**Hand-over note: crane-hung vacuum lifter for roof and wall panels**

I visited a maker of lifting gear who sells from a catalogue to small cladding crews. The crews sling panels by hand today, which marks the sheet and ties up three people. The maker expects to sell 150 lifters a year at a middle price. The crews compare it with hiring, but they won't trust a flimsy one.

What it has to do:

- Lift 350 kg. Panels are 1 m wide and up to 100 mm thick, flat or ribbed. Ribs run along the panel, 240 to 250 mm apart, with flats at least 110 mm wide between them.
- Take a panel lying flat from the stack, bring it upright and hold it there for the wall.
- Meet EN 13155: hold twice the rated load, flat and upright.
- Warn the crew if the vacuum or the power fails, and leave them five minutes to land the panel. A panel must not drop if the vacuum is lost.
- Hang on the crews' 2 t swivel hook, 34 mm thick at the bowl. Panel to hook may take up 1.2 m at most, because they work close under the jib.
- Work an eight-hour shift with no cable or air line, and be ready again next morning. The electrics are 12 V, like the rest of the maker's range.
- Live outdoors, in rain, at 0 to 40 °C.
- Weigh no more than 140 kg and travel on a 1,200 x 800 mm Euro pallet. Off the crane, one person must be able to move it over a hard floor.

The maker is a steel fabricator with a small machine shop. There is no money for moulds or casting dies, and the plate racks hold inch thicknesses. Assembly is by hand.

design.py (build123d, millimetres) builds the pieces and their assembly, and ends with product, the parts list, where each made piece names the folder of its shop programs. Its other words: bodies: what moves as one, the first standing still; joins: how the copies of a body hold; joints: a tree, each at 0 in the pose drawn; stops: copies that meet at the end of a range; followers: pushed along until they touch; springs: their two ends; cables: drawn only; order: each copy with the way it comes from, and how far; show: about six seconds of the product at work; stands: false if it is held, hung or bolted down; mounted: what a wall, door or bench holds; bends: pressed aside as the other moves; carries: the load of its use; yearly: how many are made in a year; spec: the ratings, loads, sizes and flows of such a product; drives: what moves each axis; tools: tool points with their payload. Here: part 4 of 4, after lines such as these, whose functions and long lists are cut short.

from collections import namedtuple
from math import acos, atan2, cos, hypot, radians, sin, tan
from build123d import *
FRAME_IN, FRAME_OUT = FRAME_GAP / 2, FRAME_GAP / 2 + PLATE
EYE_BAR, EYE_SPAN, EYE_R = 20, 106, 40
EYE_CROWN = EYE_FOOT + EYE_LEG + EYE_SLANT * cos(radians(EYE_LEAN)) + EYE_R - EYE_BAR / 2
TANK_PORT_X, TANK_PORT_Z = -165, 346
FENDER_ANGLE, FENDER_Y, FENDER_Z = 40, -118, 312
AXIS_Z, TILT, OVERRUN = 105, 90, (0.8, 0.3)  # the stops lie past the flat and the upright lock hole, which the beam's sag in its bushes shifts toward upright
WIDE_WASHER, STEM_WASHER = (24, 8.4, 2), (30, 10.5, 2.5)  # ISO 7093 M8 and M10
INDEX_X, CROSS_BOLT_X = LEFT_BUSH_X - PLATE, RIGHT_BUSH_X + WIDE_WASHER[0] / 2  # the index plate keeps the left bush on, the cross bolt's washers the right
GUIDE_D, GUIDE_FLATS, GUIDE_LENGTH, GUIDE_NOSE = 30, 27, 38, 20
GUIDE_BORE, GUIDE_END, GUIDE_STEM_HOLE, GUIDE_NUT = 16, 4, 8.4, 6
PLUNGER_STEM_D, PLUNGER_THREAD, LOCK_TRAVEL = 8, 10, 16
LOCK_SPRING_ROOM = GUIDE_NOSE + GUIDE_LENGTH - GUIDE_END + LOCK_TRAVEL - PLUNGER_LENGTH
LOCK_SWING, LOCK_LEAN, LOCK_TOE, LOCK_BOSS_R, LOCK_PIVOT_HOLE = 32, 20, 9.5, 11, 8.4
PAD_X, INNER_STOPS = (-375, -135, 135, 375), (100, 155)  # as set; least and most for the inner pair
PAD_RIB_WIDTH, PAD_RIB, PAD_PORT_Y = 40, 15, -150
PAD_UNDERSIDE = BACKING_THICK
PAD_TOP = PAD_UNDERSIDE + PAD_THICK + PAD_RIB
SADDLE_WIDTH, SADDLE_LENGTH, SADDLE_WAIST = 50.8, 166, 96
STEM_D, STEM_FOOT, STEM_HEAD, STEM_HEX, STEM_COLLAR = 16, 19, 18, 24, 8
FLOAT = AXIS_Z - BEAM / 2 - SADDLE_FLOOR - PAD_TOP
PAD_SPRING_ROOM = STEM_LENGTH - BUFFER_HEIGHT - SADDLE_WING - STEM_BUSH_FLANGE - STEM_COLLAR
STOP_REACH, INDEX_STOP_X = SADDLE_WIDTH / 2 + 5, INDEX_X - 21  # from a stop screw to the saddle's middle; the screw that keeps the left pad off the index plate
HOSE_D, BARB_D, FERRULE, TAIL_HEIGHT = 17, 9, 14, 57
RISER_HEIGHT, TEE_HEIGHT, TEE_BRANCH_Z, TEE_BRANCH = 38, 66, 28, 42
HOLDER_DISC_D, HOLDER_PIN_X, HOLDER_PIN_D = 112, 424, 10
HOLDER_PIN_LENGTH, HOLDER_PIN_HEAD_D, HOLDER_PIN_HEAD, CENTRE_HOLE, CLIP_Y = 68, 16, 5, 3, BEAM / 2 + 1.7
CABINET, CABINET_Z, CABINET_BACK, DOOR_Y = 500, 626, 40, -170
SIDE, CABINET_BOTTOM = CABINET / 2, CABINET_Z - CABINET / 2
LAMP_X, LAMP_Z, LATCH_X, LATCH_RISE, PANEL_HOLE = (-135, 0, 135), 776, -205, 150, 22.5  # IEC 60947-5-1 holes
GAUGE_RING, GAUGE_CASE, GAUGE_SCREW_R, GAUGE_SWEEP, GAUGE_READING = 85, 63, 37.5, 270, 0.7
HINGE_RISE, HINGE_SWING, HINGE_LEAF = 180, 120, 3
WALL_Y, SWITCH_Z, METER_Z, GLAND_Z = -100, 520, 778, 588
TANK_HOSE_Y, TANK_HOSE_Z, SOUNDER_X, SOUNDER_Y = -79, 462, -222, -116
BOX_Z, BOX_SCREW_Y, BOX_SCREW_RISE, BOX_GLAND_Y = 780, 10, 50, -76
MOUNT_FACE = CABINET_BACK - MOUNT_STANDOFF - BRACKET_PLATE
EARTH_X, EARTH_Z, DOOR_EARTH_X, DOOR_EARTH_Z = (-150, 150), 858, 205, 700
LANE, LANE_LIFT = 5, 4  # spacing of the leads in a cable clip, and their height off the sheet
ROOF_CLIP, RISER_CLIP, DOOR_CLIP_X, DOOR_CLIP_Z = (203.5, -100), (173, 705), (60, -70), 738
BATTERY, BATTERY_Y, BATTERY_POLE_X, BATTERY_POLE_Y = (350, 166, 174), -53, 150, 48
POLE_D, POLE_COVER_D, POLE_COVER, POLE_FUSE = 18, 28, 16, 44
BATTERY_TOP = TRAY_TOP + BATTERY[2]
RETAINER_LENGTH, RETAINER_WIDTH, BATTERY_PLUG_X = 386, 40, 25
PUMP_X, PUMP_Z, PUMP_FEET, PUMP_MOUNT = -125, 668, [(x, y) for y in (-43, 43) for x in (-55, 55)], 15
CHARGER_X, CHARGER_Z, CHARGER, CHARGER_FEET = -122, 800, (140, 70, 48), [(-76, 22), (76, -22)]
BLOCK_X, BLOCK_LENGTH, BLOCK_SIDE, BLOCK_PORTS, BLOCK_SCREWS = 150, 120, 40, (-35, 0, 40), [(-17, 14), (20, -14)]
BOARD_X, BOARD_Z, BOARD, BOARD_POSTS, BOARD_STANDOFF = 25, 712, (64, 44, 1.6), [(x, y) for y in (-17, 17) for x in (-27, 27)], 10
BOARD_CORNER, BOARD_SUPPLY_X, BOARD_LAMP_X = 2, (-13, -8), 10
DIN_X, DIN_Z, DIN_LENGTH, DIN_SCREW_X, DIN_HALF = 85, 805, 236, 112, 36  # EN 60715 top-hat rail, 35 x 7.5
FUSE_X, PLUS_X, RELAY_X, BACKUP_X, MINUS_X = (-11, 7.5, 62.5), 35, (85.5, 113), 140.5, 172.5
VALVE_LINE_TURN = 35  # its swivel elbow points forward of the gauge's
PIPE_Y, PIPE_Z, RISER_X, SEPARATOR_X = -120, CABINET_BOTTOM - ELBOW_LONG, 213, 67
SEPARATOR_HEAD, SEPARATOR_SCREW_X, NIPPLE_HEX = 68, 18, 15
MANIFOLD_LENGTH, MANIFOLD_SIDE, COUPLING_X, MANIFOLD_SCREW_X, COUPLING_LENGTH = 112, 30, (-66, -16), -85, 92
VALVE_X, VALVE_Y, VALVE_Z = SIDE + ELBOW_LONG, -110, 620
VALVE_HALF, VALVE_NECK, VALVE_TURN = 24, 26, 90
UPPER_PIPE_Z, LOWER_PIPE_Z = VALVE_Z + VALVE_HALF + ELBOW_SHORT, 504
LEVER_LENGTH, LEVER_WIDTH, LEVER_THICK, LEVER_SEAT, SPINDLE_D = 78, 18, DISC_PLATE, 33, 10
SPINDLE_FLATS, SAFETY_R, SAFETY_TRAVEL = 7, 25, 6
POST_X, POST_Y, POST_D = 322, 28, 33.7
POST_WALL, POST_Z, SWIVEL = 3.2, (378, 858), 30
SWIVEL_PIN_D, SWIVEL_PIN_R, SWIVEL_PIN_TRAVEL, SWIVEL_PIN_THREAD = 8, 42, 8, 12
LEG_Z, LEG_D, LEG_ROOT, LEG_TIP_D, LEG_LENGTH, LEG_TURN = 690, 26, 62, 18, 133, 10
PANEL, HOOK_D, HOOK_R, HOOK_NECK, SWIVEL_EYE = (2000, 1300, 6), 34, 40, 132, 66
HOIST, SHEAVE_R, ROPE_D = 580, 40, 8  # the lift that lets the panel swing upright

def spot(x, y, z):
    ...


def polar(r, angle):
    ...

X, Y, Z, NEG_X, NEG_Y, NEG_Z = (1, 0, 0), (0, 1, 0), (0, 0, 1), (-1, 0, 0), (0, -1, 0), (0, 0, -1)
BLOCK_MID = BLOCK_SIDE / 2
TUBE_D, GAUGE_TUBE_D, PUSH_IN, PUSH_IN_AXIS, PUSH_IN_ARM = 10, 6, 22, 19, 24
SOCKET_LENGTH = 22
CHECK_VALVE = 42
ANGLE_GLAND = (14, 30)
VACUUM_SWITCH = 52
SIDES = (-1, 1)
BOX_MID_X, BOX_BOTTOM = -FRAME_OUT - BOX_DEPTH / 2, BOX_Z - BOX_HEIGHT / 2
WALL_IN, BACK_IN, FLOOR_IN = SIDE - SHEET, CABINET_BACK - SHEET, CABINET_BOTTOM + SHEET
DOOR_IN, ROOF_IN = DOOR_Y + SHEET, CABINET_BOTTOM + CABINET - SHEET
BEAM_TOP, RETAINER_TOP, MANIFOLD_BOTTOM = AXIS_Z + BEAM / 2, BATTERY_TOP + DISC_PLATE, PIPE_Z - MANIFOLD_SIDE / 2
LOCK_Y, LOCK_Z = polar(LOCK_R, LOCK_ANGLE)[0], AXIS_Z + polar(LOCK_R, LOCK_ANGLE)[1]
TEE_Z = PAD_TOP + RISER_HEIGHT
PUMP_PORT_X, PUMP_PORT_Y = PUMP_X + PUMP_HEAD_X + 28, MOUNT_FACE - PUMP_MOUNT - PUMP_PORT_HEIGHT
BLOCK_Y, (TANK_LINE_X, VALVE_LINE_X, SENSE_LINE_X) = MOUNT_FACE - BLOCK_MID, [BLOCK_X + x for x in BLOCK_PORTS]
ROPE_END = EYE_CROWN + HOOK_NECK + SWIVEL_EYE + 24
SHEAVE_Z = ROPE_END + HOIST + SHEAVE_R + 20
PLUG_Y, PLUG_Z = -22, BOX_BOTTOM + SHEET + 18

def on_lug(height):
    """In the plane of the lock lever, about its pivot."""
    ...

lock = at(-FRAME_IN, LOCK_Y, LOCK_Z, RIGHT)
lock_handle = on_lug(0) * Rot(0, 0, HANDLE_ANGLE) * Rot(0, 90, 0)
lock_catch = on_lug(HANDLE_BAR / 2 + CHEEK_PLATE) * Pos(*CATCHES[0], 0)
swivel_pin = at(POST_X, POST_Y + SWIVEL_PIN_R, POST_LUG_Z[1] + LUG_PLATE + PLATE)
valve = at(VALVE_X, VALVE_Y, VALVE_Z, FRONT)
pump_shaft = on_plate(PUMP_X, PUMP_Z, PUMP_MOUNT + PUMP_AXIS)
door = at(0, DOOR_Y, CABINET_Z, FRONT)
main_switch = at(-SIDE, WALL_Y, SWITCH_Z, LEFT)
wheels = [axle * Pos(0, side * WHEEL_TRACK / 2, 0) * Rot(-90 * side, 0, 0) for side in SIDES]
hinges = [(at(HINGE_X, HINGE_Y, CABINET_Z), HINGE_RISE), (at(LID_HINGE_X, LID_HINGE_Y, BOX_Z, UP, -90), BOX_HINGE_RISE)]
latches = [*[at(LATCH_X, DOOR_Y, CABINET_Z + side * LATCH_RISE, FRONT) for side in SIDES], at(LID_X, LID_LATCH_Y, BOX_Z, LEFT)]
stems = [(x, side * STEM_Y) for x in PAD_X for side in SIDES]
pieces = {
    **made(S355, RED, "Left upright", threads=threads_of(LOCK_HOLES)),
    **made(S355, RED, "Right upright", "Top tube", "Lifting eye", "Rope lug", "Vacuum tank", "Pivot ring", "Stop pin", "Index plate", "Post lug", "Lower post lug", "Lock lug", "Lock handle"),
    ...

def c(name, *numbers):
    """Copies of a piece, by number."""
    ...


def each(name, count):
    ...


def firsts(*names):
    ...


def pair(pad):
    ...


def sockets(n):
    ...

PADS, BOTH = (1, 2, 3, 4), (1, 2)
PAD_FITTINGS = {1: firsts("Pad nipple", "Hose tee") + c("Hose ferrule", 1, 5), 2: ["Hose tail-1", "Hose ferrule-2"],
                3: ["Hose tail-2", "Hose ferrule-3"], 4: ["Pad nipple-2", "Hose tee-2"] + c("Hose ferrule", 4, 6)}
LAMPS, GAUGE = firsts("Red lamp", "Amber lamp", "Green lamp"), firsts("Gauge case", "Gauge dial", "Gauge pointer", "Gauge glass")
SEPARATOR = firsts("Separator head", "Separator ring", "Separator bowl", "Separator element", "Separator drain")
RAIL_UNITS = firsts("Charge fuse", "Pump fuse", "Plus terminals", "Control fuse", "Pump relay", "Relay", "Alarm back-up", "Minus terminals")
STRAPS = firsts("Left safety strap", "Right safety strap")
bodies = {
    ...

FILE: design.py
    "frame": [
        *firsts("Left upright", "Right upright", "Top tube", "Lifting eye", "Vacuum tank", "Guard rail", "Stop pin", "Separator bracket", "Manifold tab", "Fender", "Fender plug", "Drain plug",
                "Side grip", "Lock guide", "Lock nut", "Lock spring", "Manifold", "Hex nipple", "Separator pipe", "Valve pipe", "Valve body", "Vent filter", "Valve guard", "Gauge fitting", "Tee fitting",
                "Pipe socket", "Cabinet shell", "Cabinet floor", "Cabinet roof", "Battery tray", "Rating plate", "Cable clip", "Sounder", "Battery meter", "Meter nut",
                "Main switch", "Angle gland", "Cable gland", "Lead box", "Mains plug", "Mounting plate", "Vacuum pump", "Non-return valve", "Vacuum block", "Charger", "DIN rail", "Monitor board",
                "Battery", "Main fuse", "Pole clamp", "Battery retainer", "Lock lug", "Post lug", "Lower post lug", "Swivel screw"),
        *[copy for name in ("Rope lug", "Rail plug", "Pivot ring", "Back bar", "Grip screw", "Quick coupling", "Coupling plug", "Guard screw", "Rivet", "Gland nut", "Box washer", "Box screw with thread lock", "Block screw",
                            "Vacuum switch", "Tray nut", "Tie rod", "Tie rod nut", "Wave washer", "Wing nut", "Battery plug", "Plug screw", "Earth stud", "Ring terminal", "Earth nut", "Vent plug",
                            "Hinge pin half", "Upper hinge pin half") for copy in each(name, 2)],
        *[copy for name in ("Straight fitting", "Cabinet washer", "Cabinet bolt with thread lock", "Clinch standoff", "Plate screw with thread lock", "Rubber mount", "Pump screw", "Fixing screw",
                            "Board standoff", "Board screw") for copy in each(name, 4)],
        *each("Bracket screw with thread lock", 3), *each("Hinge screw", 8), *each("Hinge nut", 8), *each("Long elbow", 3), *each("Elbow fitting", 6), *c("Hose ferrule", 7, 8), *c("Panel nut", 7, 8, 9, 10), *SEPARATOR, *RAIL_UNITS],
    "beam": [*firsts("Beam", "Index plate", "Cross bolt", "Cross bolt nut", "Centre strap", "Strap sleeve", "Panel"), *STRAPS, *each("Stop screw", 5),
             *[copy for name in ("Pivot bush", "Cross bolt washer", "Holder tube", "Holder disc", "Holder end disc", "Holder knob", "Holder pin", "Spring clip", "Strap adjuster") for copy in each(name, 2)]],
    "plunger": firsts("Lock plunger", "Lock knob"),
    "lock lever": [*each("Lock cheek", 2), *firsts("Lock handle", "Handle grip", "Lock pivot screw", "Lock pivot nut"), "Safety pin body-2"],
    "lock catch": ["Safety pin-2"],
    **{f"saddle {n}": [f"Pad saddle-{n}", f"Saddle cap-{n}", *c("Clamp screw", *pair(n)), *c("Stem bush", *pair(n)), *c("Pad spring", *pair(n)), *c("Stem buffer", *pair(n))] for n in PADS},
    **{f"pad {n}": [f"Suction pad plate-{n}", f"Pad seal-{n}", f"Pad backing-{n}", *c("Pad stem", *pair(n)), *c("Stem washer", *pair(n)), *c("Stem nut", *pair(n)), *PAD_FITTINGS[n]] for n in PADS},
    "lever": firsts("Valve ball", "Valve lever", "Lever grip", "Lever washer", "Lever nut", "Safety pin body"),
    "safety pin": ["Safety pin-1"],
    "rotor": ["Pump rotor-1"],
    "switch": firsts("Switch spindle", "Switch knob"),
    "door": [*firsts("Door", "Door seal", "Gauge elbow", "Gauge case", "Gauge dial", "Gauge glass"), *LAMPS, *each("Gauge screw", 3), *sockets(1), *c("Latch housing", 1, 2), *c("Panel nut", 1, 2, 4, 5, 6),
             "Earth stud-3", "Ring terminal-3", "Earth nut-3", *each("Gauge nut", 3), *c("Cable clip", 2, 3, 4)],
    "pointer": ["Gauge pointer-1"],
    "lid": ["Lead box lid-1", *sockets(2), "Latch housing-3", "Panel nut-3"],
    **{f"latch {n}": [f"Latch insert-{n}", f"Latch cam-{n}", f"Cam screw-{n}"] for n in (1, 2, 3)},
    "post": [*firsts("Wheel post", "Post cap", "Swivel plate", "Swivel pin body", "Parking leg", "Trailing arm", "Arm plug", "Axle spacer", "Wheel axle"), *each("Wheel washer", 3),
             *[copy for name in ("Post hub", "Hub bolt", "Hub nut", "Split pin") for copy in each(name, 2)]],
    "swivel pin": ["Swivel pin-1"],
    **{f"wheel {n}": [f"Wheel hub-{n}", f"Tyre-{n}"] for n in BOTH},
}


def joint(name, kind, on, moves, place, axis, span=None, **words):
    return {"name": name, "type": kind, "on": on, "moves": moves, "at": list(place), "axis": axis, **({"range": span} if span else {}), **words}


OUTWARD, INWARD = HOLDER_PIN_X - HOLDER_PIN_HEAD_D / 2 - SADDLE_WIDTH / 2 - PAD_X[3], (WIDE_WASHER[0] + SADDLE_WIDTH) / 2
PAD_RANGES = [[-OUTWARD, INDEX_STOP_X - STOP_REACH - PAD_X[0]], [-x - PAD_X[1] for x in INNER_STOPS[::-1]],
              [x - PAD_X[2] for x in INNER_STOPS], [CROSS_BOLT_X + INWARD - PAD_X[3], OUTWARD]]
AXLE_WAY, TRAIL_WAY, LEG_BOLT_WAY, LEG_WAY = [[*polar(1, angle - SWIVEL), 0] for angle in (90, 0, 90 - LEG_TURN, -LEG_TURN)]
LOCK_PIVOT_WAY, LOCK_LEVER_WAY, HANDLE_WAY = [0, *polar(1, 180 + LOCK_LEAN)], [0, *polar(1, 90 + LOCK_LEAN)], list(Plane(lock_handle).z_dir)
TILT_RANGE = [-OVERRUN[0], TILT + OVERRUN[1]]

joints = [
    joint("hoist", "cord", "crane", "swivel", spot(0, 0, SHEAVE_Z), NEG_Z, [-HOIST, 0]),
    joint("hook swivel", "hinge", "swivel", "hook", spot(0, 0, EYE_CROWN + HOOK_NECK), Z),
    joint("eye swing", "hinge", "hook", "frame", spot(0, 0, EYE_CROWN + EYE_BAR / 2), X, slack=True),  # the eye also rocks sideways in the hook
    joint("tilt lock", "slide", "frame", "plunger", lock.position, X, [0, LOCK_TRAVEL]),
    joint("lock lever", "hinge", "frame", "lock lever", on_lug(0).position, LOCK_PIVOT_WAY, [0, LOCK_SWING], after={"lock catch": SAFETY_TRAVEL}, holds_by=["Safety pin-2", "Lock lug-1"]),
    joint("lock catch", "slide", "lock lever", "lock catch", lock_catch.position, LOCK_PIVOT_WAY, [0, SAFETY_TRAVEL], holds_by=["Safety pin-2", "Safety pin body-2"]),
    joint("tilt", "hinge", "frame", "beam", spot(0, 0, AXIS_Z), X, TILT_RANGE, after={"hoist": -HOIST, "lock lever": LOCK_SWING}, holds_by=["Lock plunger-1", "Index plate-1"]),
    *[joint(f"pad position {n}", "slide", "beam", f"saddle {n}", spot(x, 0, AXIS_Z), X, span, after={f"pad float {n}": FLOAT}, holds_by=[f"Saddle cap-{n}", "Beam-1"])
      for n, x, span in zip(PADS, PAD_X, PAD_RANGES)],
    *[joint(f"pad float {n}", "slide", f"saddle {n}", f"pad {n}", spot(x, 0, AXIS_Z), Z, [0, FLOAT]) for n, x in zip(PADS, PAD_X)],
    joint("valve lever", "hinge", "frame", "lever", valve.position, NEG_Y, [0, VALVE_TURN], after={"safety pin": SAFETY_TRAVEL}, holds_by=["Safety pin-1", "Valve guard-1"]),
    joint("safety pin", "slide", "lever", "safety pin", spot(VALVE_X, VALVE_Y - LEVER_SEAT, VALVE_Z + SAFETY_R), NEG_Y, [0, SAFETY_TRAVEL], holds_by=["Safety pin-1", "Safety pin body-1"]),
    joint("pump", "hinge", "frame", "rotor", pump_shaft.position, X),
    joint("main switch", "hinge", "frame", "switch", main_switch.position, NEG_X, [0, 90], holds_by=["Switch spindle-1", "Main switch-1"]),
    joint("door", "hinge", "frame", "door", hinges[0][0].position, Z, [0, HINGE_SWING], after={"latch 1": 90, "latch 2": 90}),
    joint("gauge", "hinge", "door", "pointer", door.position, NEG_Y, [-GAUGE_SWEEP * GAUGE_READING, GAUGE_SWEEP * (1 - GAUGE_READING)], holds_by="load"),
    joint("lid", "hinge", "frame", "lid", hinges[1][0].position, Z, [0, HINGE_SWING], after={"latch 3": 90}),
    *[joint(f"latch {n}", "hinge", on, f"latch {n}", place.position, axis, [0, 90], holds_by=[f"Latch insert-{n}", f"Latch housing-{n}"])
      for n, place, on, axis in zip((1, 2, 3), latches, ("door", "door", "lid"), (NEG_Y, NEG_Y, NEG_X))],
    joint("wheel swivel", "hinge", "frame", "post", spot(POST_X, POST_Y, LEG_Z), Z, [0, SWIVEL], after={"swivel pin": SWIVEL_PIN_TRAVEL}, holds_by=["Swivel pin-1", "Post lug-1"]),
    joint("swivel pin", "slide", "post", "swivel pin", swivel_pin.position, Z, [0, SWIVEL_PIN_TRAVEL], holds_by=["Swivel pin-1", "Swivel pin body-1"]),
    *[joint(f"wheel {n}", "hinge", "post", f"wheel {n}", place.position, AXLE_WAY) for n, place in zip(BOTH, wheels)],
]


def join(how, first, *others):
    return [[first, other, how] for other in others]


CROSS_MEMBERS = firsts("Vacuum tank", "Top tube", "Guard rail") + each("Back bar", 2)
joins = [
    # MAG fillet welds; those round the tank are continuous and leak-tested
    *join("weld", "Left upright-1", *CROSS_MEMBERS, "Pivot ring-1", "Rope lug-1", "Stop pin-1", "Lock lug-1"),
    *join("weld", "Right upright-1", *CROSS_MEMBERS, "Pivot ring-2", "Rope lug-2", *firsts("Fender", "Post lug", "Lower post lug")),
    *join("weld", "Top tube-1", "Lifting eye-1"), *join("weld", "Vacuum tank-1", "Separator bracket-1", "Manifold tab-1"),
    *join("weld", "Wheel post-1", "Swivel plate-1"), *join("weld", "Post hub-2", "Parking leg-1"), *join("weld", "Trailing arm-1", "Post hub-1", "Axle spacer-1"),
    *join("weld", "Beam-1", "Index plate-1"),  # a 5 mm fillet all round on the outer face only, so that the bush seats flat on the inner
    *join("weld", "Lock handle-1", *each("Lock cheek", 2)),
    *[j for n in BOTH for j in join("weld", f"Holder tube-{n}", f"Holder disc-{n}", f"Holder end disc-{n}")],
    # TIG seam and stitch welds, and stud welds; the pans' corners and the bend reliefs are drawn open, and are welded shut
    *join("weld", "Cabinet shell-1", "Cabinet floor-1", "Cabinet roof-1", *each("Earth stud", 2)), *join("weld", "Cabinet floor-1", "Battery tray-1"),
    *join("weld", "Door-1", "Earth stud-3", *sockets(1)), *join("weld", "Lead box lid-1", *sockets(2)),
    # Self-clinching fasteners are drawn without the knurl and groove that the sheet flows into
    *join("press", "Cabinet shell-1", *each("Clinch standoff", 4), *each("Hinge nut", 4)), *join("press", "Lead box-1", *c("Hinge nut", 5, 6, 7, 8)), *join("press", "Battery tray-1", *each("Tray nut", 2)),
    *join("glue", "Door-1", "Door seal-1", *c("Cable clip", 2, 3, 4)), *join("glue", "Cabinet roof-1", "Cable clip-1"),
    *[j for n in PADS for j in join("glue", f"Suction pad plate-{n}", f"Pad seal-{n}", f"Pad backing-{n}") + join("press", f"Pad saddle-{n}", *c("Stem bush", *pair(n)))],
    *[[f"Hose ferrule-{n}", barb, "crimp"] for n, barb in enumerate(("Hose tee-1", "Hose tail-1", "Hose tail-2", "Hose tee-2", "Hose tee-1", "Hose tee-2", "Coupling plug-1", "Coupling plug-2"), 1)],
    # Plugs, grips and knob are pushed on and hold by soft ribs, which are drawn as a slight press
    ["Fender plug-1", "Fender-1", "press"], ["Arm plug-1", "Trailing arm-1", "press"], ["Post cap-1", "Wheel post-1", "press"], ["Handle grip-1", "Lock handle-1", "press"],
    *join("press", "Guard rail-1", *each("Rail plug", 2)), ["Lever grip-1", "Valve lever-1", "press"], ["Switch knob-1", "Switch spindle-1", "press"], ["Mains plug-1", "Lead box-1", "rests"],
    *join("snap", "DIN rail-1", *RAIL_UNITS), *join("clamp", "Battery-1", "Main fuse-1", "Pole clamp-1"),
    *[[f"Spring clip-{n}", f"Holder pin-{n}", "snap"] for n in BOTH],
    # The straps are drawn stowed: looped on, wound up and tucked under
    *[[strap, f"Holder tube-{n}", "tie"] for n, strap in zip(BOTH, STRAPS)], ["Centre strap-1", "Beam-1", "tie"],
]


# ---------------------------------------------------------------- Hoses and cables

def lead(d, finish, *points, body="frame"):
    """Straight runs through the points, swept round each corner; a fourth item names the body from that point on."""
    places = [Vector(spot(*p[:3])) for p in points]
    ways = [(b - a).normalized() for a, b in zip(places, places[1:])]
    through = [[body, places[0], ways[0]]]
    for point, corner, before, after in zip(points[1:], places[1:], ways, ways[1:]):
        body = point[3] if len(point) > 3 else body
        cut = 3.6 * d * tan(radians(before.get_angle(after) / 2))
        through += [[body, corner - before * cut, before], [body, corner + after * cut, after]]
    through.append([points[-1][3] if len(points[-1]) > 3 else body, places[-1], ways[-1]])
    kept = [a for a, b in zip(through[1:], through) if (a[1] - b[1]).dot(b[2]) > 0.5]
    return {"d": d, "finish": finish, "through": [[name, list(place), list(way)] for name, place, way in through[:1] + kept]}


def hose(*points):
    return {"d": HOSE_D, "finish": "black rubber", "through": [[body, spot(*place), list(Vector(way).normalized())] for body, place, way in points]}


def below(x, height=30):
    """A terminal on the lower face of a rail unit."""
    return x, MOUNT_FACE - height, DIN_Z - DIN_HALF


def above(x, height=30):
    return x, MOUNT_FACE - height, DIN_Z + DIN_HALF


def link(d, finish, a, b, z):
    """From one terminal to another by way of a level run at z."""
    return lead(d, finish, a, (*a[:2], z), (*b[:2], z), b)


def to_switch(d, finish, start, x, y, z):
    """Along the roof at z, and down the left wall."""
    return lead(d, finish, start, (*start[:2], z), (x, start[1], z), (x, WALL_Y + y, z), (x, WALL_Y + y, SWITCH_TOP))


def on_board(x):
    return BOARD_X + x, MOUNT_FACE - BOARD_STANDOFF - BOARD[2] - 4, BOARD_Z + BOARD[1] / 2


def to_lamp(lane, lamp_x, *start):
    """Along the roof, down beside the hinges in a loop that the open door draws out, and through the clips on the door."""
    down_x, up_x, loop_z, run_z = ROOF_CLIP[0] + LANE * (lane - 1.5), RISER_CLIP[0] - LANE * (lane - 1), 655 - LANE * lane, DOOR_CLIP_Z - LANE * (lane - 1)
    x, y, _ = start[-1]
    return lead(4.5, SIGNAL, *start, (x, y, ROOF_RUN), (down_x, y, ROOF_RUN), (down_x, LOOP_Y, ROOF_RUN), (down_x, LOOP_Y, loop_z), (up_x, DOOR_RUN, loop_z, "door"),
                (up_x, DOOR_RUN, run_z), (lamp_x, DOOR_RUN, run_z), (lamp_x, LOOP_Y, run_z), (lamp_x, LOOP_Y, LAMP_Z - 10.5))


PLUS, MINUS, SIGNAL, EARTH, TUBE = "#c0281e rubber", "#1c3c8c rubber", "grey rubber", "#8fb01c rubber", "#2c6cc0 plastic"
HEAVY, POWER, LIGHT = 5, 3.6, 2.4  # 6, 2.5 and 0.75 mm2
PLUG_AXIS, BOTTOM_PORT_Z, TEE_X = RETAINER_TOP + 8, PUMP_Z - BLOCK_MID - PUSH_IN_AXIS, WALL_IN - PUSH_IN_AXIS
OVER_BATTERY, SWITCH_TOP = BATTERY_TOP + 30, SWITCH_Z + 22  # lines that cross the battery leave it room to rise over the tray's lip
VALVE_LINE = [(VALVE_LINE_X + x, BLOCK_Y + y, BOTTOM_PORT_Z) for x, y in (polar(PUSH_IN_ARM, -VALVE_LINE_TURN), polar((TEE_X - VALVE_LINE_X) / cos(radians(VALVE_LINE_TURN)), -VALVE_LINE_TURN))]
HOSE_TOP, ARCH_Z, SAG_Z, SAG_Y = MANIFOLD_BOTTOM - COUPLING_LENGTH, 238, 48, -114
BOW = (-62, 105)  # the feed hoses bow back toward the beam, which gives them the length for the tilt
ROOF_RUN, DOOR_RUN, LOOP_Y, EARTH_LANE, GAUGE_TUBE_Y = ROOF_IN - LANE_LIFT, DOOR_IN + LANE_LIFT, -131, ROOF_CLIP[0] + 1.5 * LANE, DOOR_Y + 48

# 12 V rail: battery, 65 Ah > main fuse on the pole, 40 A > plug > main switch > plus terminals, all in 6 mm2; the return runs straight to the minus terminals.
#   Pump, 7.5 A and 31 A at the start, in 2.5 mm2: pump fuse, 16 A > pump relay, 40 A, worked by vacuum switch 1 on the tank side (on at -0.65 bar, off at -0.70).
#   Control, 0.3 A: control fuse, 2 A > both relay coils and vacuum switches, lamps, meter, the back-up's charger, and the monitor board, which drives the amber lamp.
#   The alarm relay is drawn in only while vacuum switch 2, on the pad side, sees -0.60 bar; its first contact feeds the green lamp, or else the red.
# Alarm rail: back-up cell, 12 V 0.2 Ah, with its own 0.5 A fuse > second pole of the main switch > the alarm relay's second, break contact > sounder, 35 mA.
#   So lost vacuum, a flat or unplugged battery and a blown main or control fuse all sound the alarm, and a blown pump fuse leaves it armed.
#   Switching off stops the pump and never vents the pads.
# Mains, 230 V 0.4 A: plug in the lead box > fused charger > charge fuse, 6 A > battery side of the main switch. Cabinet and door have their own earth studs.
# Grey leads have two or four cores and carry their own return; the mains lead has three, in a 10 mm sleeve from box to cabinet.
# Feed hoses and door loops hang free; the points that shape them are given to the nearest body
cables = [
    {"d": ROPE_D, "finish": "steel", "through": [["crane", spot(0, 0, SHEAVE_Z), NEG_Z], ["swivel", spot(0, 0, ROPE_END), NEG_Z]]},
    *[hose(("frame", (top, PIPE_Y, HOSE_TOP), NEG_Z), ("frame", (top + lean, *BOW), (0, 0, -1)), ("frame", (side * 135, SAG_Y, SAG_Z), (side, 0, 0)),
           (f"pad {n}", (x - side * TEE_BRANCH, PAD_PORT_Y, TEE_Z + TEE_BRANCH_Z), (side, 0, 0)))
      for n, x, top, side, lean in zip((1, 4), PAD_X[::3], COUPLING_X, SIDES, (10, 0))],
    *[hose((f"pad {outer}", (PAD_X[outer - 1], PAD_PORT_Y, TEE_Z + TEE_HEIGHT), Z), ("beam", (side * 274, PAD_PORT_Y, ARCH_Z), (-side, 0, 0)),
           (f"pad {inner}", (PAD_X[inner - 1], PAD_PORT_Y, PAD_TOP + TAIL_HEIGHT), NEG_Z)) for outer, inner, side in ((1, 2, -1), (4, 3, 1))],
    lead(TUBE_D, "black rubber", (TANK_PORT_X - PUSH_IN_ARM, TANK_HOSE_Y, TANK_PORT_Z), (-SIDE - PUSH_IN_AXIS, TANK_HOSE_Y, TANK_PORT_Z), (-SIDE - PUSH_IN_AXIS, TANK_HOSE_Y, TANK_HOSE_Z - PUSH_IN_ARM)),
    lead(TUBE_D, TUBE, (SOCKET_LENGTH - TEE_X, TANK_HOSE_Y + PUSH_IN_ARM, TANK_HOSE_Z), (SOCKET_LENGTH - TEE_X, BLOCK_Y, TANK_HOSE_Z), (SOCKET_LENGTH - TEE_X, BLOCK_Y, OVER_BATTERY),
         (-20, BLOCK_Y, OVER_BATTERY), (50, BLOCK_Y, BOTTOM_PORT_Z), (TANK_LINE_X - PUSH_IN_ARM, BLOCK_Y, BOTTOM_PORT_Z)),
    lead(TUBE_D, TUBE, (PUMP_PORT_X + CHECK_VALVE + PUSH_IN, PUMP_PORT_Y, PUMP_Z), (30, PUMP_PORT_Y, PUMP_Z), (30, BLOCK_Y, PUMP_Z), (BLOCK_X - BLOCK_LENGTH / 2 - PUSH_IN, BLOCK_Y, PUMP_Z)),
    lead(TUBE_D, TUBE, *VALVE_LINE, (*VALVE_LINE[1][:2], LOWER_PIPE_Z), (TEE_X, VALVE_Y + PUSH_IN_ARM, LOWER_PIPE_Z)),
    lead(TUBE_D, TUBE, (RISER_X, PIPE_Y, FLOOR_IN + PUSH_IN), (RISER_X, PIPE_Y, 540), (TEE_X, VALVE_Y, 600), (TEE_X, VALVE_Y, UPPER_PIPE_Z - PUSH_IN_ARM)),
    lead(TUBE_D, TUBE, (TEE_X, VALVE_Y, UPPER_PIPE_Z + PUSH_IN_ARM), (TEE_X, VALVE_Y, 730), (SENSE_LINE_X, BLOCK_Y, 755), (SENSE_LINE_X, BLOCK_Y, PUMP_Z + BLOCK_MID + PUSH_IN)),
    lead(GAUGE_TUBE_D, TUBE, (SENSE_LINE_X + PUSH_IN_ARM, BLOCK_Y, BOTTOM_PORT_Z), (240, BLOCK_Y, BOTTOM_PORT_Z), (240, -60, 646), (110, GAUGE_TUBE_Y, 646), (110, GAUGE_TUBE_Y, 800),
         (62, GAUGE_TUBE_Y, 800, "door"), (62, GAUGE_TUBE_Y, CABINET_Z), (22, GAUGE_TUBE_Y, CABINET_Z)),

    *[lead(HEAVY, finish, (BATTERY_POLE_X + POLE_COVER_D / 2 - length, BATTERY_Y + side * BATTERY_POLE_Y, BATTERY_TOP + 8), (104, BATTERY_Y + side * BATTERY_POLE_Y, PLUG_AXIS), (86, BATTERY_Y + side * 7, PLUG_AXIS),
           (BATTERY_PLUG_X + 40, BATTERY_Y + side * 7, PLUG_AXIS)) for side, finish, length in zip(SIDES, (PLUS, MINUS), (POLE_FUSE, POLE_COVER_D))],
    lead(HEAVY, PLUS, (BATTERY_PLUG_X - 40, BATTERY_Y - 7, PLUG_AXIS), (-35, BATTERY_Y - 7, PLUG_AXIS), (-80, WALL_Y + 14, OVER_BATTERY), (-211, WALL_Y + 14, OVER_BATTERY), (-211, WALL_Y + 14, SWITCH_TOP)),
    lead(HEAVY, MINUS, (BATTERY_PLUG_X - 40, BATTERY_Y + 7, PLUG_AXIS), (-34, BATTERY_Y + 7, PLUG_AXIS), (-34, BATTERY_Y + 7, 741), (*below(MINUS_X - 13)[:2], 741), below(MINUS_X - 13)),
    to_switch(HEAVY, PLUS, above(PLUS_X - 9, 16), -224, -14, 863), to_switch(POWER, PLUS, above(FUSE_X[0]), -217, 14, 863), to_switch(4.5, SIGNAL, above(BACKUP_X, 37), -231, 14, 856),
    link(POWER, PLUS, below(PLUS_X), below(FUSE_X[1]), 755), link(POWER, PLUS, above(FUSE_X[1]), above(RELAY_X[0]), 857),
    *[lead(POWER, finish, start, (*start[:2], z), (-26, y, z), (-26, y, PUMP_Z + 10), (PUMP_X + 84, y, PUMP_Z + 10))
      for finish, start, y, z in ((PLUS, below(RELAY_X[0]), -20, 735), (MINUS, below(MINUS_X - 4), -34, 729))],
    link(LIGHT, PLUS, above(PLUS_X + 9), above(FUSE_X[2]), 852),
    link(LIGHT, PLUS, below(FUSE_X[2] + 4, 20), below(RELAY_X[1] - 9, 20), 757), link(LIGHT, PLUS, below(FUSE_X[2] + 4, 8), below(RELAY_X[0] + 9, 8), 757),
    link(LIGHT, PLUS, on_board(BOARD_SUPPLY_X[0]), below(FUSE_X[2] - 4, 12), 750), link(LIGHT, MINUS, on_board(BOARD_SUPPLY_X[1]), below(MINUS_X + 4, 12), 745),
    *[link(4.5, SIGNAL, (x, MOUNT_FACE - BLOCK_SIDE - VACUUM_SWITCH + 12, PUMP_Z + 26), below(relay_x + 9), 750) for x, relay_x in zip((TANK_LINE_X, SENSE_LINE_X), RELAY_X)],
    *[link(LIGHT, MINUS, above(relay_x + 9, 12), above(MINUS_X + x, 12), z) for relay_x, x, z in zip(RELAY_X, (13, 4), (858, 852))],
    link(LIGHT, PLUS, below(FUSE_X[2] - 4, 25), below(BACKUP_X - 9, 25), 759), link(LIGHT, MINUS, above(BACKUP_X + 9, 20), above(MINUS_X - 4, 20), 850),
    link(LIGHT, PLUS, above(BACKUP_X, 24), above(RELAY_X[1] + 9, 24), 850),
    to_lamp(0, LAMP_X[1], on_board(BOARD_LAMP_X), (*on_board(BOARD_LAMP_X)[:2], 752), (BOARD_X + BOARD_LAMP_X, -70, 752)),
    to_lamp(1, LAMP_X[2], above(RELAY_X[1], 32)), to_lamp(2, LAMP_X[0], above(RELAY_X[1] - 9, 27)),
    lead(4.5, SIGNAL, above(RELAY_X[1] - 9, 20), (*above(RELAY_X[1] - 9, 20)[:2], 869), (-238, MOUNT_FACE - 20, 869), (-238, -134, 869), (-238, -134, 460), (SOUNDER_X, SOUNDER_Y, 430), (SOUNDER_X, SOUNDER_Y, CABINET_BOTTOM + 26)),
    *[lead(LIGHT, finish, start, (*start[:2], z), (start[0], WALL_Y + y, z), (190, WALL_Y + y, METER_Z), (SIDE - 34, WALL_Y + y, METER_Z))
      for finish, start, y, z in ((PLUS, below(FUSE_X[2], 37), -8, 759), (MINUS, below(MINUS_X + 4, 37), 8, 759))],
    link(POWER, PLUS, (CHARGER_X + 62, MOUNT_FACE - 24, CHARGER_Z - 35), below(FUSE_X[0], 24), 750),
    link(POWER, MINUS, (CHARGER_X + 56, MOUNT_FACE - 38, CHARGER_Z - 35), below(MINUS_X + 13, 36), 724),

    lead(7, "black rubber", (BOX_MID_X - 4, PLUG_Y - 16, PLUG_Z), (BOX_MID_X - 4, -84, PLUG_Z + 12), (BOX_MID_X - 12, -84, 840), (BOX_MID_X - 4, 22, 840), (BOX_MID_X + 4, 22, 752), (BOX_MID_X + 12, -66, 752),
         (BOX_MID_X + 12, -66, 820), (BOX_MID_X + 8, 4, 820), (BOX_MID_X + 4, 4, 764), (BOX_MID_X, BOX_GLAND_Y, 750), (BOX_MID_X, BOX_GLAND_Y, BOX_BOTTOM + 8)),
    lead(10, "black rubber", (BOX_MID_X, BOX_GLAND_Y, BOX_BOTTOM - 25), (BOX_MID_X, BOX_GLAND_Y, 660), (-SIDE - ANGLE_GLAND[0], WALL_Y, 630), (-SIDE - ANGLE_GLAND[0], WALL_Y, GLAND_Z + ANGLE_GLAND[1])),
    lead(7, "black rubber", (8 - SIDE, WALL_Y, GLAND_Z), (-208, WALL_Y, GLAND_Z), (-208, WALL_Y, 736), (-170, MOUNT_FACE - 24, 736), (-170, MOUNT_FACE - 24, CHARGER_Z - 35)),
    lead(POWER, EARTH, (CHARGER_X + 30, MOUNT_FACE - 8, CHARGER_Z + 35), (CHARGER_X + 30, MOUNT_FACE - 8, EARTH_Z), (EARTH_X[0] + 36, BACK_IN - 3.1, EARTH_Z), (EARTH_X[0] + 17, BACK_IN - 3.1, EARTH_Z)),
    lead(POWER, EARTH, (EARTH_X[1] + 17, BACK_IN - 3.1, EARTH_Z), (EARTH_LANE, BACK_IN - 3.1, EARTH_Z), (EARTH_LANE, -10, ROOF_RUN), (EARTH_LANE, LOOP_Y - 6, ROOF_RUN), (EARTH_LANE, LOOP_Y - 6, 640),
         (DOOR_EARTH_X, DOOR_IN + 3.1, 640, "door"), (DOOR_EARTH_X, DOOR_IN + 3.1, DOOR_EARTH_Z - 17)),
]


# ---------------------------------------------------------------- Order of assembly

def put(copies, way=None, travel=30, **words):
    return {"put": copies if isinstance(copies, list) else [copies], **({"from": list(way), "travel": travel} if way else {}), **words}


def inside(copies, x):
    """In through the open door, then sideways onto a wall of the cabinet."""
    return put(copies, path=[[x, 0, 0], [0, -140, 0]])


def group(name, *steps):
    return {"group": name, "steps": list(steps)}


def back(way):
    return [-v for v in way]


def pad_steps(n):
    fittings = PAD_FITTINGS[n]
    return [
        group(f"saddle {n}", put(f"Pad saddle-{n}"), put(c("Stem bush", *pair(n)), NEG_Z, 45)),
        put(f"@saddle {n}", NEG_Z, 80), put(f"Saddle cap-{n}", Z, 20), put(c("Clamp screw", *pair(n)), Z),
        group(f"pad {n}", put(f"Suction pad plate-{n}"), put([f"Pad seal-{n}", f"Pad backing-{n}"], NEG_Z), put(c("Pad stem", *pair(n)), Z), put(c("Pad spring", *pair(n)), Z, 125),
              *[put(copy, way) for copy, way in zip(fittings, (Z, Z, Z, X if n == 1 else NEG_X))]),
        put(f"@pad {n}", NEG_Z, 120), put(c("Stem buffer", *pair(n)), Z, 32), put(c("Stem washer", *pair(n)), Z, 22), put(c("Stem nut", *pair(n)), Z, 20)]


def holder_steps(n, out):
    return [
        group(f"holder {n}", put(f"Holder tube-{n}"), put(f"Holder disc-{n}", back(out), 70), put(f"Holder end disc-{n}", out), put(f"Holder knob-{n}", out)),
        put(f"@holder {n}", out, 70), put(f"Holder pin-{n}", NEG_Y, 80), put(f"Spring clip-{n}", Z), put(STRAPS[n - 1], in_place="wound"),
        put(f"Strap adjuster-{n}", [0, *polar(1, 150)])]


def latch_steps(numbers, out):
    return [put(c("Latch housing", *numbers) + c("Latch insert", *numbers), out), put(c("Panel nut", *numbers), back(out)), put(c("Latch cam", *numbers), back(out)), put(c("Cam screw", *numbers), back(out))]


def hinge_steps(n, out):
    return [put(f"{half}-{n}", path=[[0, 0, side * 17], out]) for half, side in zip(("Hinge pin half", "Upper hinge pin half"), SIDES)]


UNDER_RIM = [[0, -30, 0], [0, 0, -30], [0, -190, 0]]

# Screws and knobs that stay put and have no lock nut get thread lock, but for those of the battery plug, whose plastic it would crack.
# Pipe threads get anaerobic sealant.
# Lamps, gauge, meter, switch, latches, sounder and vents go in with their flat gaskets, which are not drawn
order = [
    # The frame is welded, leak-tested and coated
    put("Vacuum tank-1"), put(firsts("Separator bracket", "Manifold tab"), NEG_Y),
    group("left side", put("Left upright-1"), put("Pivot ring-1", X, 40), put("Stop pin-1", NEG_X), put("Rope lug-1", NEG_X), put("Lock lug-1", X)), put("@left side", NEG_X, 60),
    group("top", put("Top tube-1"), put("Lifting eye-1", Z, 60)), put("@top", X), put(each("Back bar", 2), X), put("Guard rail-1", X),
    group("right side", put("Right upright-1"), put("Pivot ring-2", X, 40), put(["Rope lug-2", *firsts("Fender", "Post lug", "Lower post lug")], X)), put("@right side", X, 60),
    put("Fender plug-1", [*polar(1, FENDER_ANGLE), 0]), put("Rail plug-1", NEG_X), put("Rail plug-2", X),
    put("Drain plug-1", NEG_Z), put("Elbow fitting-1", NEG_Y), put("Side grip-1", X), put(each("Grip screw", 2), NEG_X),
    # Tilt joint
    group("lock", put("Lock guide-1"), put("Lock spring-1", NEG_X, 60), put("Lock plunger-1", NEG_X, 80), put("Lock knob-1", X)), put("@lock", X, 45), put("Lock nut-1", NEG_X),
    group("lock lever", put("Lock handle-1"), put("Lock cheek-1", LOCK_PIVOT_WAY), put("Lock cheek-2", back(LOCK_PIVOT_WAY)), put("Handle grip-1", HANDLE_WAY, 80)),
    put("@lock lever", path=[[22 * v for v in LOCK_LEVER_WAY], [50, 0, 0], [0, 0, -60], [0, -120, 0]]), put("Lock pivot screw-1", LOCK_PIVOT_WAY, 50), put("Lock pivot nut-1", back(LOCK_PIVOT_WAY), 18),
    put(["Safety pin body-2", "Safety pin-2"], LOCK_PIVOT_WAY),
    group("beam", put("Beam-1"), put("Index plate-1", NEG_X, 170)),
    put("Pivot bush-1", NEG_X, 70), put("Pivot bush-2", X, 70), put("@beam", NEG_X, 730),
    put("Cross bolt washer-2", Z), put("Cross bolt-1", Z, 85), put("Cross bolt washer-1", NEG_Z), put("Cross bolt nut-1", NEG_Z), put(each("Stop screw", 5), Z),
    # Separator and couplings
    group("filter line", put(SEPARATOR), put("Hex nipple-1", NEG_X), put("Manifold-1", NEG_X), put("Separator pipe-1", X), put("Long elbow-1", X),
          put(each("Quick coupling", 2) + each("Coupling plug", 2), NEG_Z), put(c("Hose ferrule", 7, 8), NEG_Z)),
    put("@filter line", NEG_Z, 100), put(each("Bracket screw with thread lock", 3), Z),
    # Cabinet
    group("tray", put("Battery tray-1"), put(each("Tray nut", 2), NEG_Z)),
    group("shell", put("Cabinet shell-1"), put(each("Clinch standoff", 4), Y), put(each("Hinge nut", 4), NEG_X), put(each("Earth stud", 2), NEG_Y)),
    group("cabinet", put("Cabinet floor-1"), put("@tray", Z), put("@shell", Z), put("Cabinet roof-1", Z), put("Cable clip-1", NEG_Z),
          put("Vent plug-1", Y), put("Panel nut-9", path=UNDER_RIM), put("Rating plate-1", Y), put(each("Rivet", 2), Y), put("Sounder-1", NEG_Z), put("Panel nut-7", Z),
          inside(firsts("Main switch", "Switch spindle"), 45), put("Panel nut-8", NEG_X), put("Switch knob-1", NEG_X),
          put("Angle gland-1", NEG_X), inside("Gland nut-1", 30), inside("Pipe socket-1", 30), put("Elbow fitting-2", NEG_X), inside("Elbow fitting-3", 30),
          put(each("Ring terminal", 2), path=UNDER_RIM), put(each("Earth nut", 2), path=UNDER_RIM)),
    put("@cabinet", NEG_Y, 240), put(each("Cabinet washer", 4), NEG_Y, 220), put(each("Cabinet bolt with thread lock", 4), NEG_Y, 220),
    put("Vent plug-2", NEG_Z), put("Panel nut-10", path=[[0, 0, 30], [-30, 0, 0], [0, -140, 0]]), put("Straight fitting-1", Z),
    group("hand valve", put(firsts("Valve body", "Valve ball")), put("Vent filter-1", NEG_X), put("Valve pipe-1", NEG_Z), put("Long elbow-2", NEG_Z), put("Long elbow-3", Z),
          put("Valve guard-1", NEG_Y), put(each("Guard screw", 2), NEG_Y), put("Valve lever-1", NEG_Y), put("Lever washer-1", NEG_Y), put("Lever nut-1", NEG_Y),
          put("Lever grip-1", NEG_Z, 60), put(firsts("Safety pin body", "Safety pin"), NEG_Y)),
    group("equipment", put("Mounting plate-1"), put(each("Rubber mount", 4) + each("Board standoff", 4), NEG_Y), put(firsts("Vacuum pump", "Pump rotor"), NEG_Y),
          put(firsts("Charger", "DIN rail", "Vacuum block", "Monitor board"), NEG_Y),
          put(each("Pump screw", 4) + each("Fixing screw", 4) + each("Board screw", 4), NEG_Y, 140), put(each("Block screw", 2), NEG_Y, 50), *[put(unit, NEG_Y) for unit in RAIL_UNITS],
          put(each("Vacuum switch", 2), NEG_Y), put("Non-return valve-1", X), put("Straight fitting-2", X), put("Straight fitting-3", NEG_X), put([*c("Elbow fitting", 5, 6), "Gauge fitting-1"], NEG_Z),
          put("Straight fitting-4", Z)),
    put("@equipment", NEG_Y, 220), put(each("Plate screw with thread lock", 4), NEG_Y, 220),
    put("@hand valve", X), inside(["Elbow fitting-4", "Tee fitting-1"], -30), put("Battery meter-1", X, 40), inside("Meter nut-1", -40),
    put(each("Tie rod", 2), Z, 10), put(each("Tie rod nut", 2), Z, 195),
    group("battery", put("Battery-1"), put(firsts("Main fuse", "Pole clamp"), Z)), put("@battery", path=[[0, 0, 16], [0, -200, 0]]),
    group("retainer", put("Battery retainer-1"), put("Battery plug-1", Z), put(each("Plug screw", 2), Z), put("Battery plug-2", X)),
    put("@retainer", path=[[0, 0, 22], [0, -140, 0]]), put(each("Wave washer", 2), Z, 16), put(each("Wing nut", 2), Z, 16),
    group("door", put("Door-1"), put(sockets(1), X), put("Earth stud-3", Y), put(["Door seal-1", *c("Cable clip", 2, 3, 4)], Y), *latch_steps(BOTH, NEG_Y), put(LAMPS, NEG_Y, 50), put(c("Panel nut", 4, 5, 6), Y, 50),
          put(GAUGE, NEG_Y, 50), put(each("Gauge screw", 3), NEG_Y), put(each("Gauge nut", 3), Y), put("Gauge elbow-1", Y), put("Ring terminal-3", Y), put("Earth nut-3", Y)),
    put("@door", path=[[10, 0, 0], [0, -70, 0]]), *hinge_steps(1, [20, 0, 0]), put(each("Hinge screw", 4), X, 15),
    group("lead box", put("Lead box-1"), put(c("Hinge nut", 5, 6, 7, 8), Y), put("Cable gland-1", NEG_Z), put("Gland nut-2", Z)),
    put("@lead box", NEG_X), put(each("Box washer", 2), NEG_X, 16), put(each("Box screw with thread lock", 2), NEG_X, 16), put("Mains plug-1", path=[[0, -20, 30], [-60, 0, 0]]),
    group("lid", put("Lead box lid-1"), put(sockets(2), NEG_Y), *latch_steps([3], NEG_X)), put("@lid", path=[[0, -11, 0], [-40, 0, 0]]),
    *hinge_steps(2, [0, -30, 0]), put(c("Hinge screw", 5, 6, 7, 8), NEG_Y, 15),
    # Transport gear
    group("leg", put("Post hub-2"), put("Parking leg-1", LEG_WAY)),
    group("post", put("Wheel post-1"), put("Swivel plate-1", Z), put("Post cap-1", Z)),
    group("carrier", put("Trailing arm-1"), put("Post hub-1", back(TRAIL_WAY)), put("Axle spacer-1", back(AXLE_WAY)), put("Arm plug-1", TRAIL_WAY), put("Wheel axle-1", AXLE_WAY, 230), put("Wheel washer-3", AXLE_WAY, 80),
          *[step for n, way in zip(BOTH, (back(AXLE_WAY), AXLE_WAY)) for step in (put([f"Wheel hub-{n}", f"Tyre-{n}"], way, 70), put(f"Wheel washer-{n}", way), put(f"Split pin-{n}", Z))]),
    put("@leg", X, 80), put("@carrier", X, 200), put("@post", Z, 490), put("Swivel screw-1", Z), put(firsts("Swivel pin body", "Swivel pin"), Z),
    *[step for n, way in zip(BOTH, (AXLE_WAY, LEG_BOLT_WAY)) for step in (put(f"Hub bolt-{n}", way, 56), put(f"Hub nut-{n}", path=[[-15.5 * v for v in way], [0, 0, -50], [0, 120, 0]]))],
    # Pads, straps, and the first lift
    *[step for n in PADS for step in pad_steps(n)], *holder_steps(1, NEG_X), *holder_steps(2, X), put("Centre strap-1", in_place="tied"), put("Strap sleeve-1", in_place="threaded"),
    put(firsts("Crane hook", "Hook swivel"), path=[[0, 0, -14], [0, 14, -34], [0, 90, 0]]), put("Jib sheave-1", Z), put("Panel-1", NEG_Z),
]


def work_lock(angle):
    return [{"move": {"lock catch": SAFETY_TRAVEL}, "seconds": 0.1}, {"move": {"lock lever": angle}, "seconds": 0.3}, {"move": {"lock catch": 0}, "seconds": 0.1}]


product = {
    "name": "Vacuum panel lifter",
    "yearly": 150,
    "pieces": pieces,
    "bodies": bodies,
    "joins": joins,
    "joints": joints,
    "stops": [{"joint": "tilt", "at": angle, "between": ["Index plate-1", "Stop pin-1"]} for angle in TILT_RANGE],
    "followers": [{"joint": "tilt lock", "between": ["Lock knob-1", "Lock cheek-1"], "toward": -1}],
    "springs": [{"copy": "Lock spring-1", "from": ["frame", spot(GUIDE_LENGTH - GUIDE_END - FRAME_IN, LOCK_Y, LOCK_Z)], "to": ["plunger", spot(GUIDE_LENGTH - GUIDE_END - FRAME_IN - LOCK_SPRING_ROOM, LOCK_Y, LOCK_Z)]},
                *[{"copy": f"Pad spring-{k + 1}", "from": [f"saddle {k // 2 + 1}", spot(*p, PAD_TOP + STEM_COLLAR + PAD_SPRING_ROOM)], "to": [f"pad {k // 2 + 1}", spot(*p, PAD_TOP + STEM_COLLAR)]} for k, p in enumerate(stems)]],
    "bends": [[f"Pad seal-{n}", "Panel-1"] for n in PADS],  # the foam is squeezed by the panel, not bent, and swells again as a pad lifts off
    "cables": cables,
    "order": order,
    # The pump is the only motor: the crane gives all travel, and the beam has neither gear nor brake.
    # A wall panel is gripped toward its top edge with the lock open, and the crane stands it up about its foot; hands only push the last degrees, until the lock drops in.
    # The lock is opened while the panel lies on the stack or is fixed to the wall, never under a hanging load.
    "drives": [{"joint": "pump", "by": ["Vacuum pump-1", "Pump rotor-1"], "rated": 0.22, "peak": 0.9, "speed": 18000}],
    "stands": False,
    "mounted": ["Jib sheave-1"],
    "tools": [{"on": f"Suction pad plate-{n}", "at": spot(x, 0, PAD_UNDERSIDE), "payload_kg": 350 / 4} for n, x in zip(PADS, PAD_X)],
    "carries": [{"on": each("Suction pad plate", 4), "newtons": 3430}],
    # The pads are set to the panel, the pump draws the vacuum, the lock is opened, the crane lifts, the panel is swung upright, locked and turned to the wall, and the lever vents the pads.
    "show": [{"move": {f"pad float {n}": FLOAT for n in PADS}, "seconds": 0.3},
             {"move": {f"pad position {n}": shift for n, shift in zip(PADS, (25, -18, 18, -25))}, "seconds": 0.5},
             {"move": {f"pad float {n}": 0 for n in PADS}, "seconds": 0.3},
             {"light": True, "move": {"pump": 1800}, "seconds": 0.4, "steady": True},
             *work_lock(LOCK_SWING), {"move": {"hoist": -HOIST}, "seconds": 1.2}, {"move": {"tilt": TILT}, "seconds": 1.6}, *work_lock(0),
             {"move": {"hook swivel": 40}, "seconds": 1},
             {"move": {"safety pin": SAFETY_TRAVEL}, "seconds": 0.2}, {"move": {"valve lever": VALVE_TURN, "gauge": -GAUGE_SWEEP * GAUGE_READING}, "seconds": 0.5}],
    "spec": {
        "grams": 135000, "volts": 12, "watts": 90, "use": "outdoor", "celsius": [0, 40],
        "loads": [{"joint": "tilt", "newton_metres": 550}, {"joint": "wheel swivel", "newton_metres": 65}, {"joint": "valve lever", "newtons": 100}, {"in": "Vacuum tank-1", "bar": 0.85}],
        "flows": [{"of": "air", "bar": 0.7, "in": spot(SEPARATOR_X - SEPARATOR_HEAD / 2, PIPE_Y, PIPE_Z), "out": spot(VALVE_X, VALVE_Y, LOWER_PIPE_Z + 30), "open": {"valve lever": 0}, "shut": {"valve lever": VALVE_TURN}, "bore": 5},
                  {"of": "air", "bar": 0.7, "in": spot(VALVE_X - VALVE_HALF - 6, VALVE_Y, VALVE_Z), "out": spot(VALVE_X, VALVE_Y, VALVE_Z + VALVE_HALF), "open": {"valve lever": VALVE_TURN}, "shut": {"valve lever": 0}, "bore": 5}]},
}
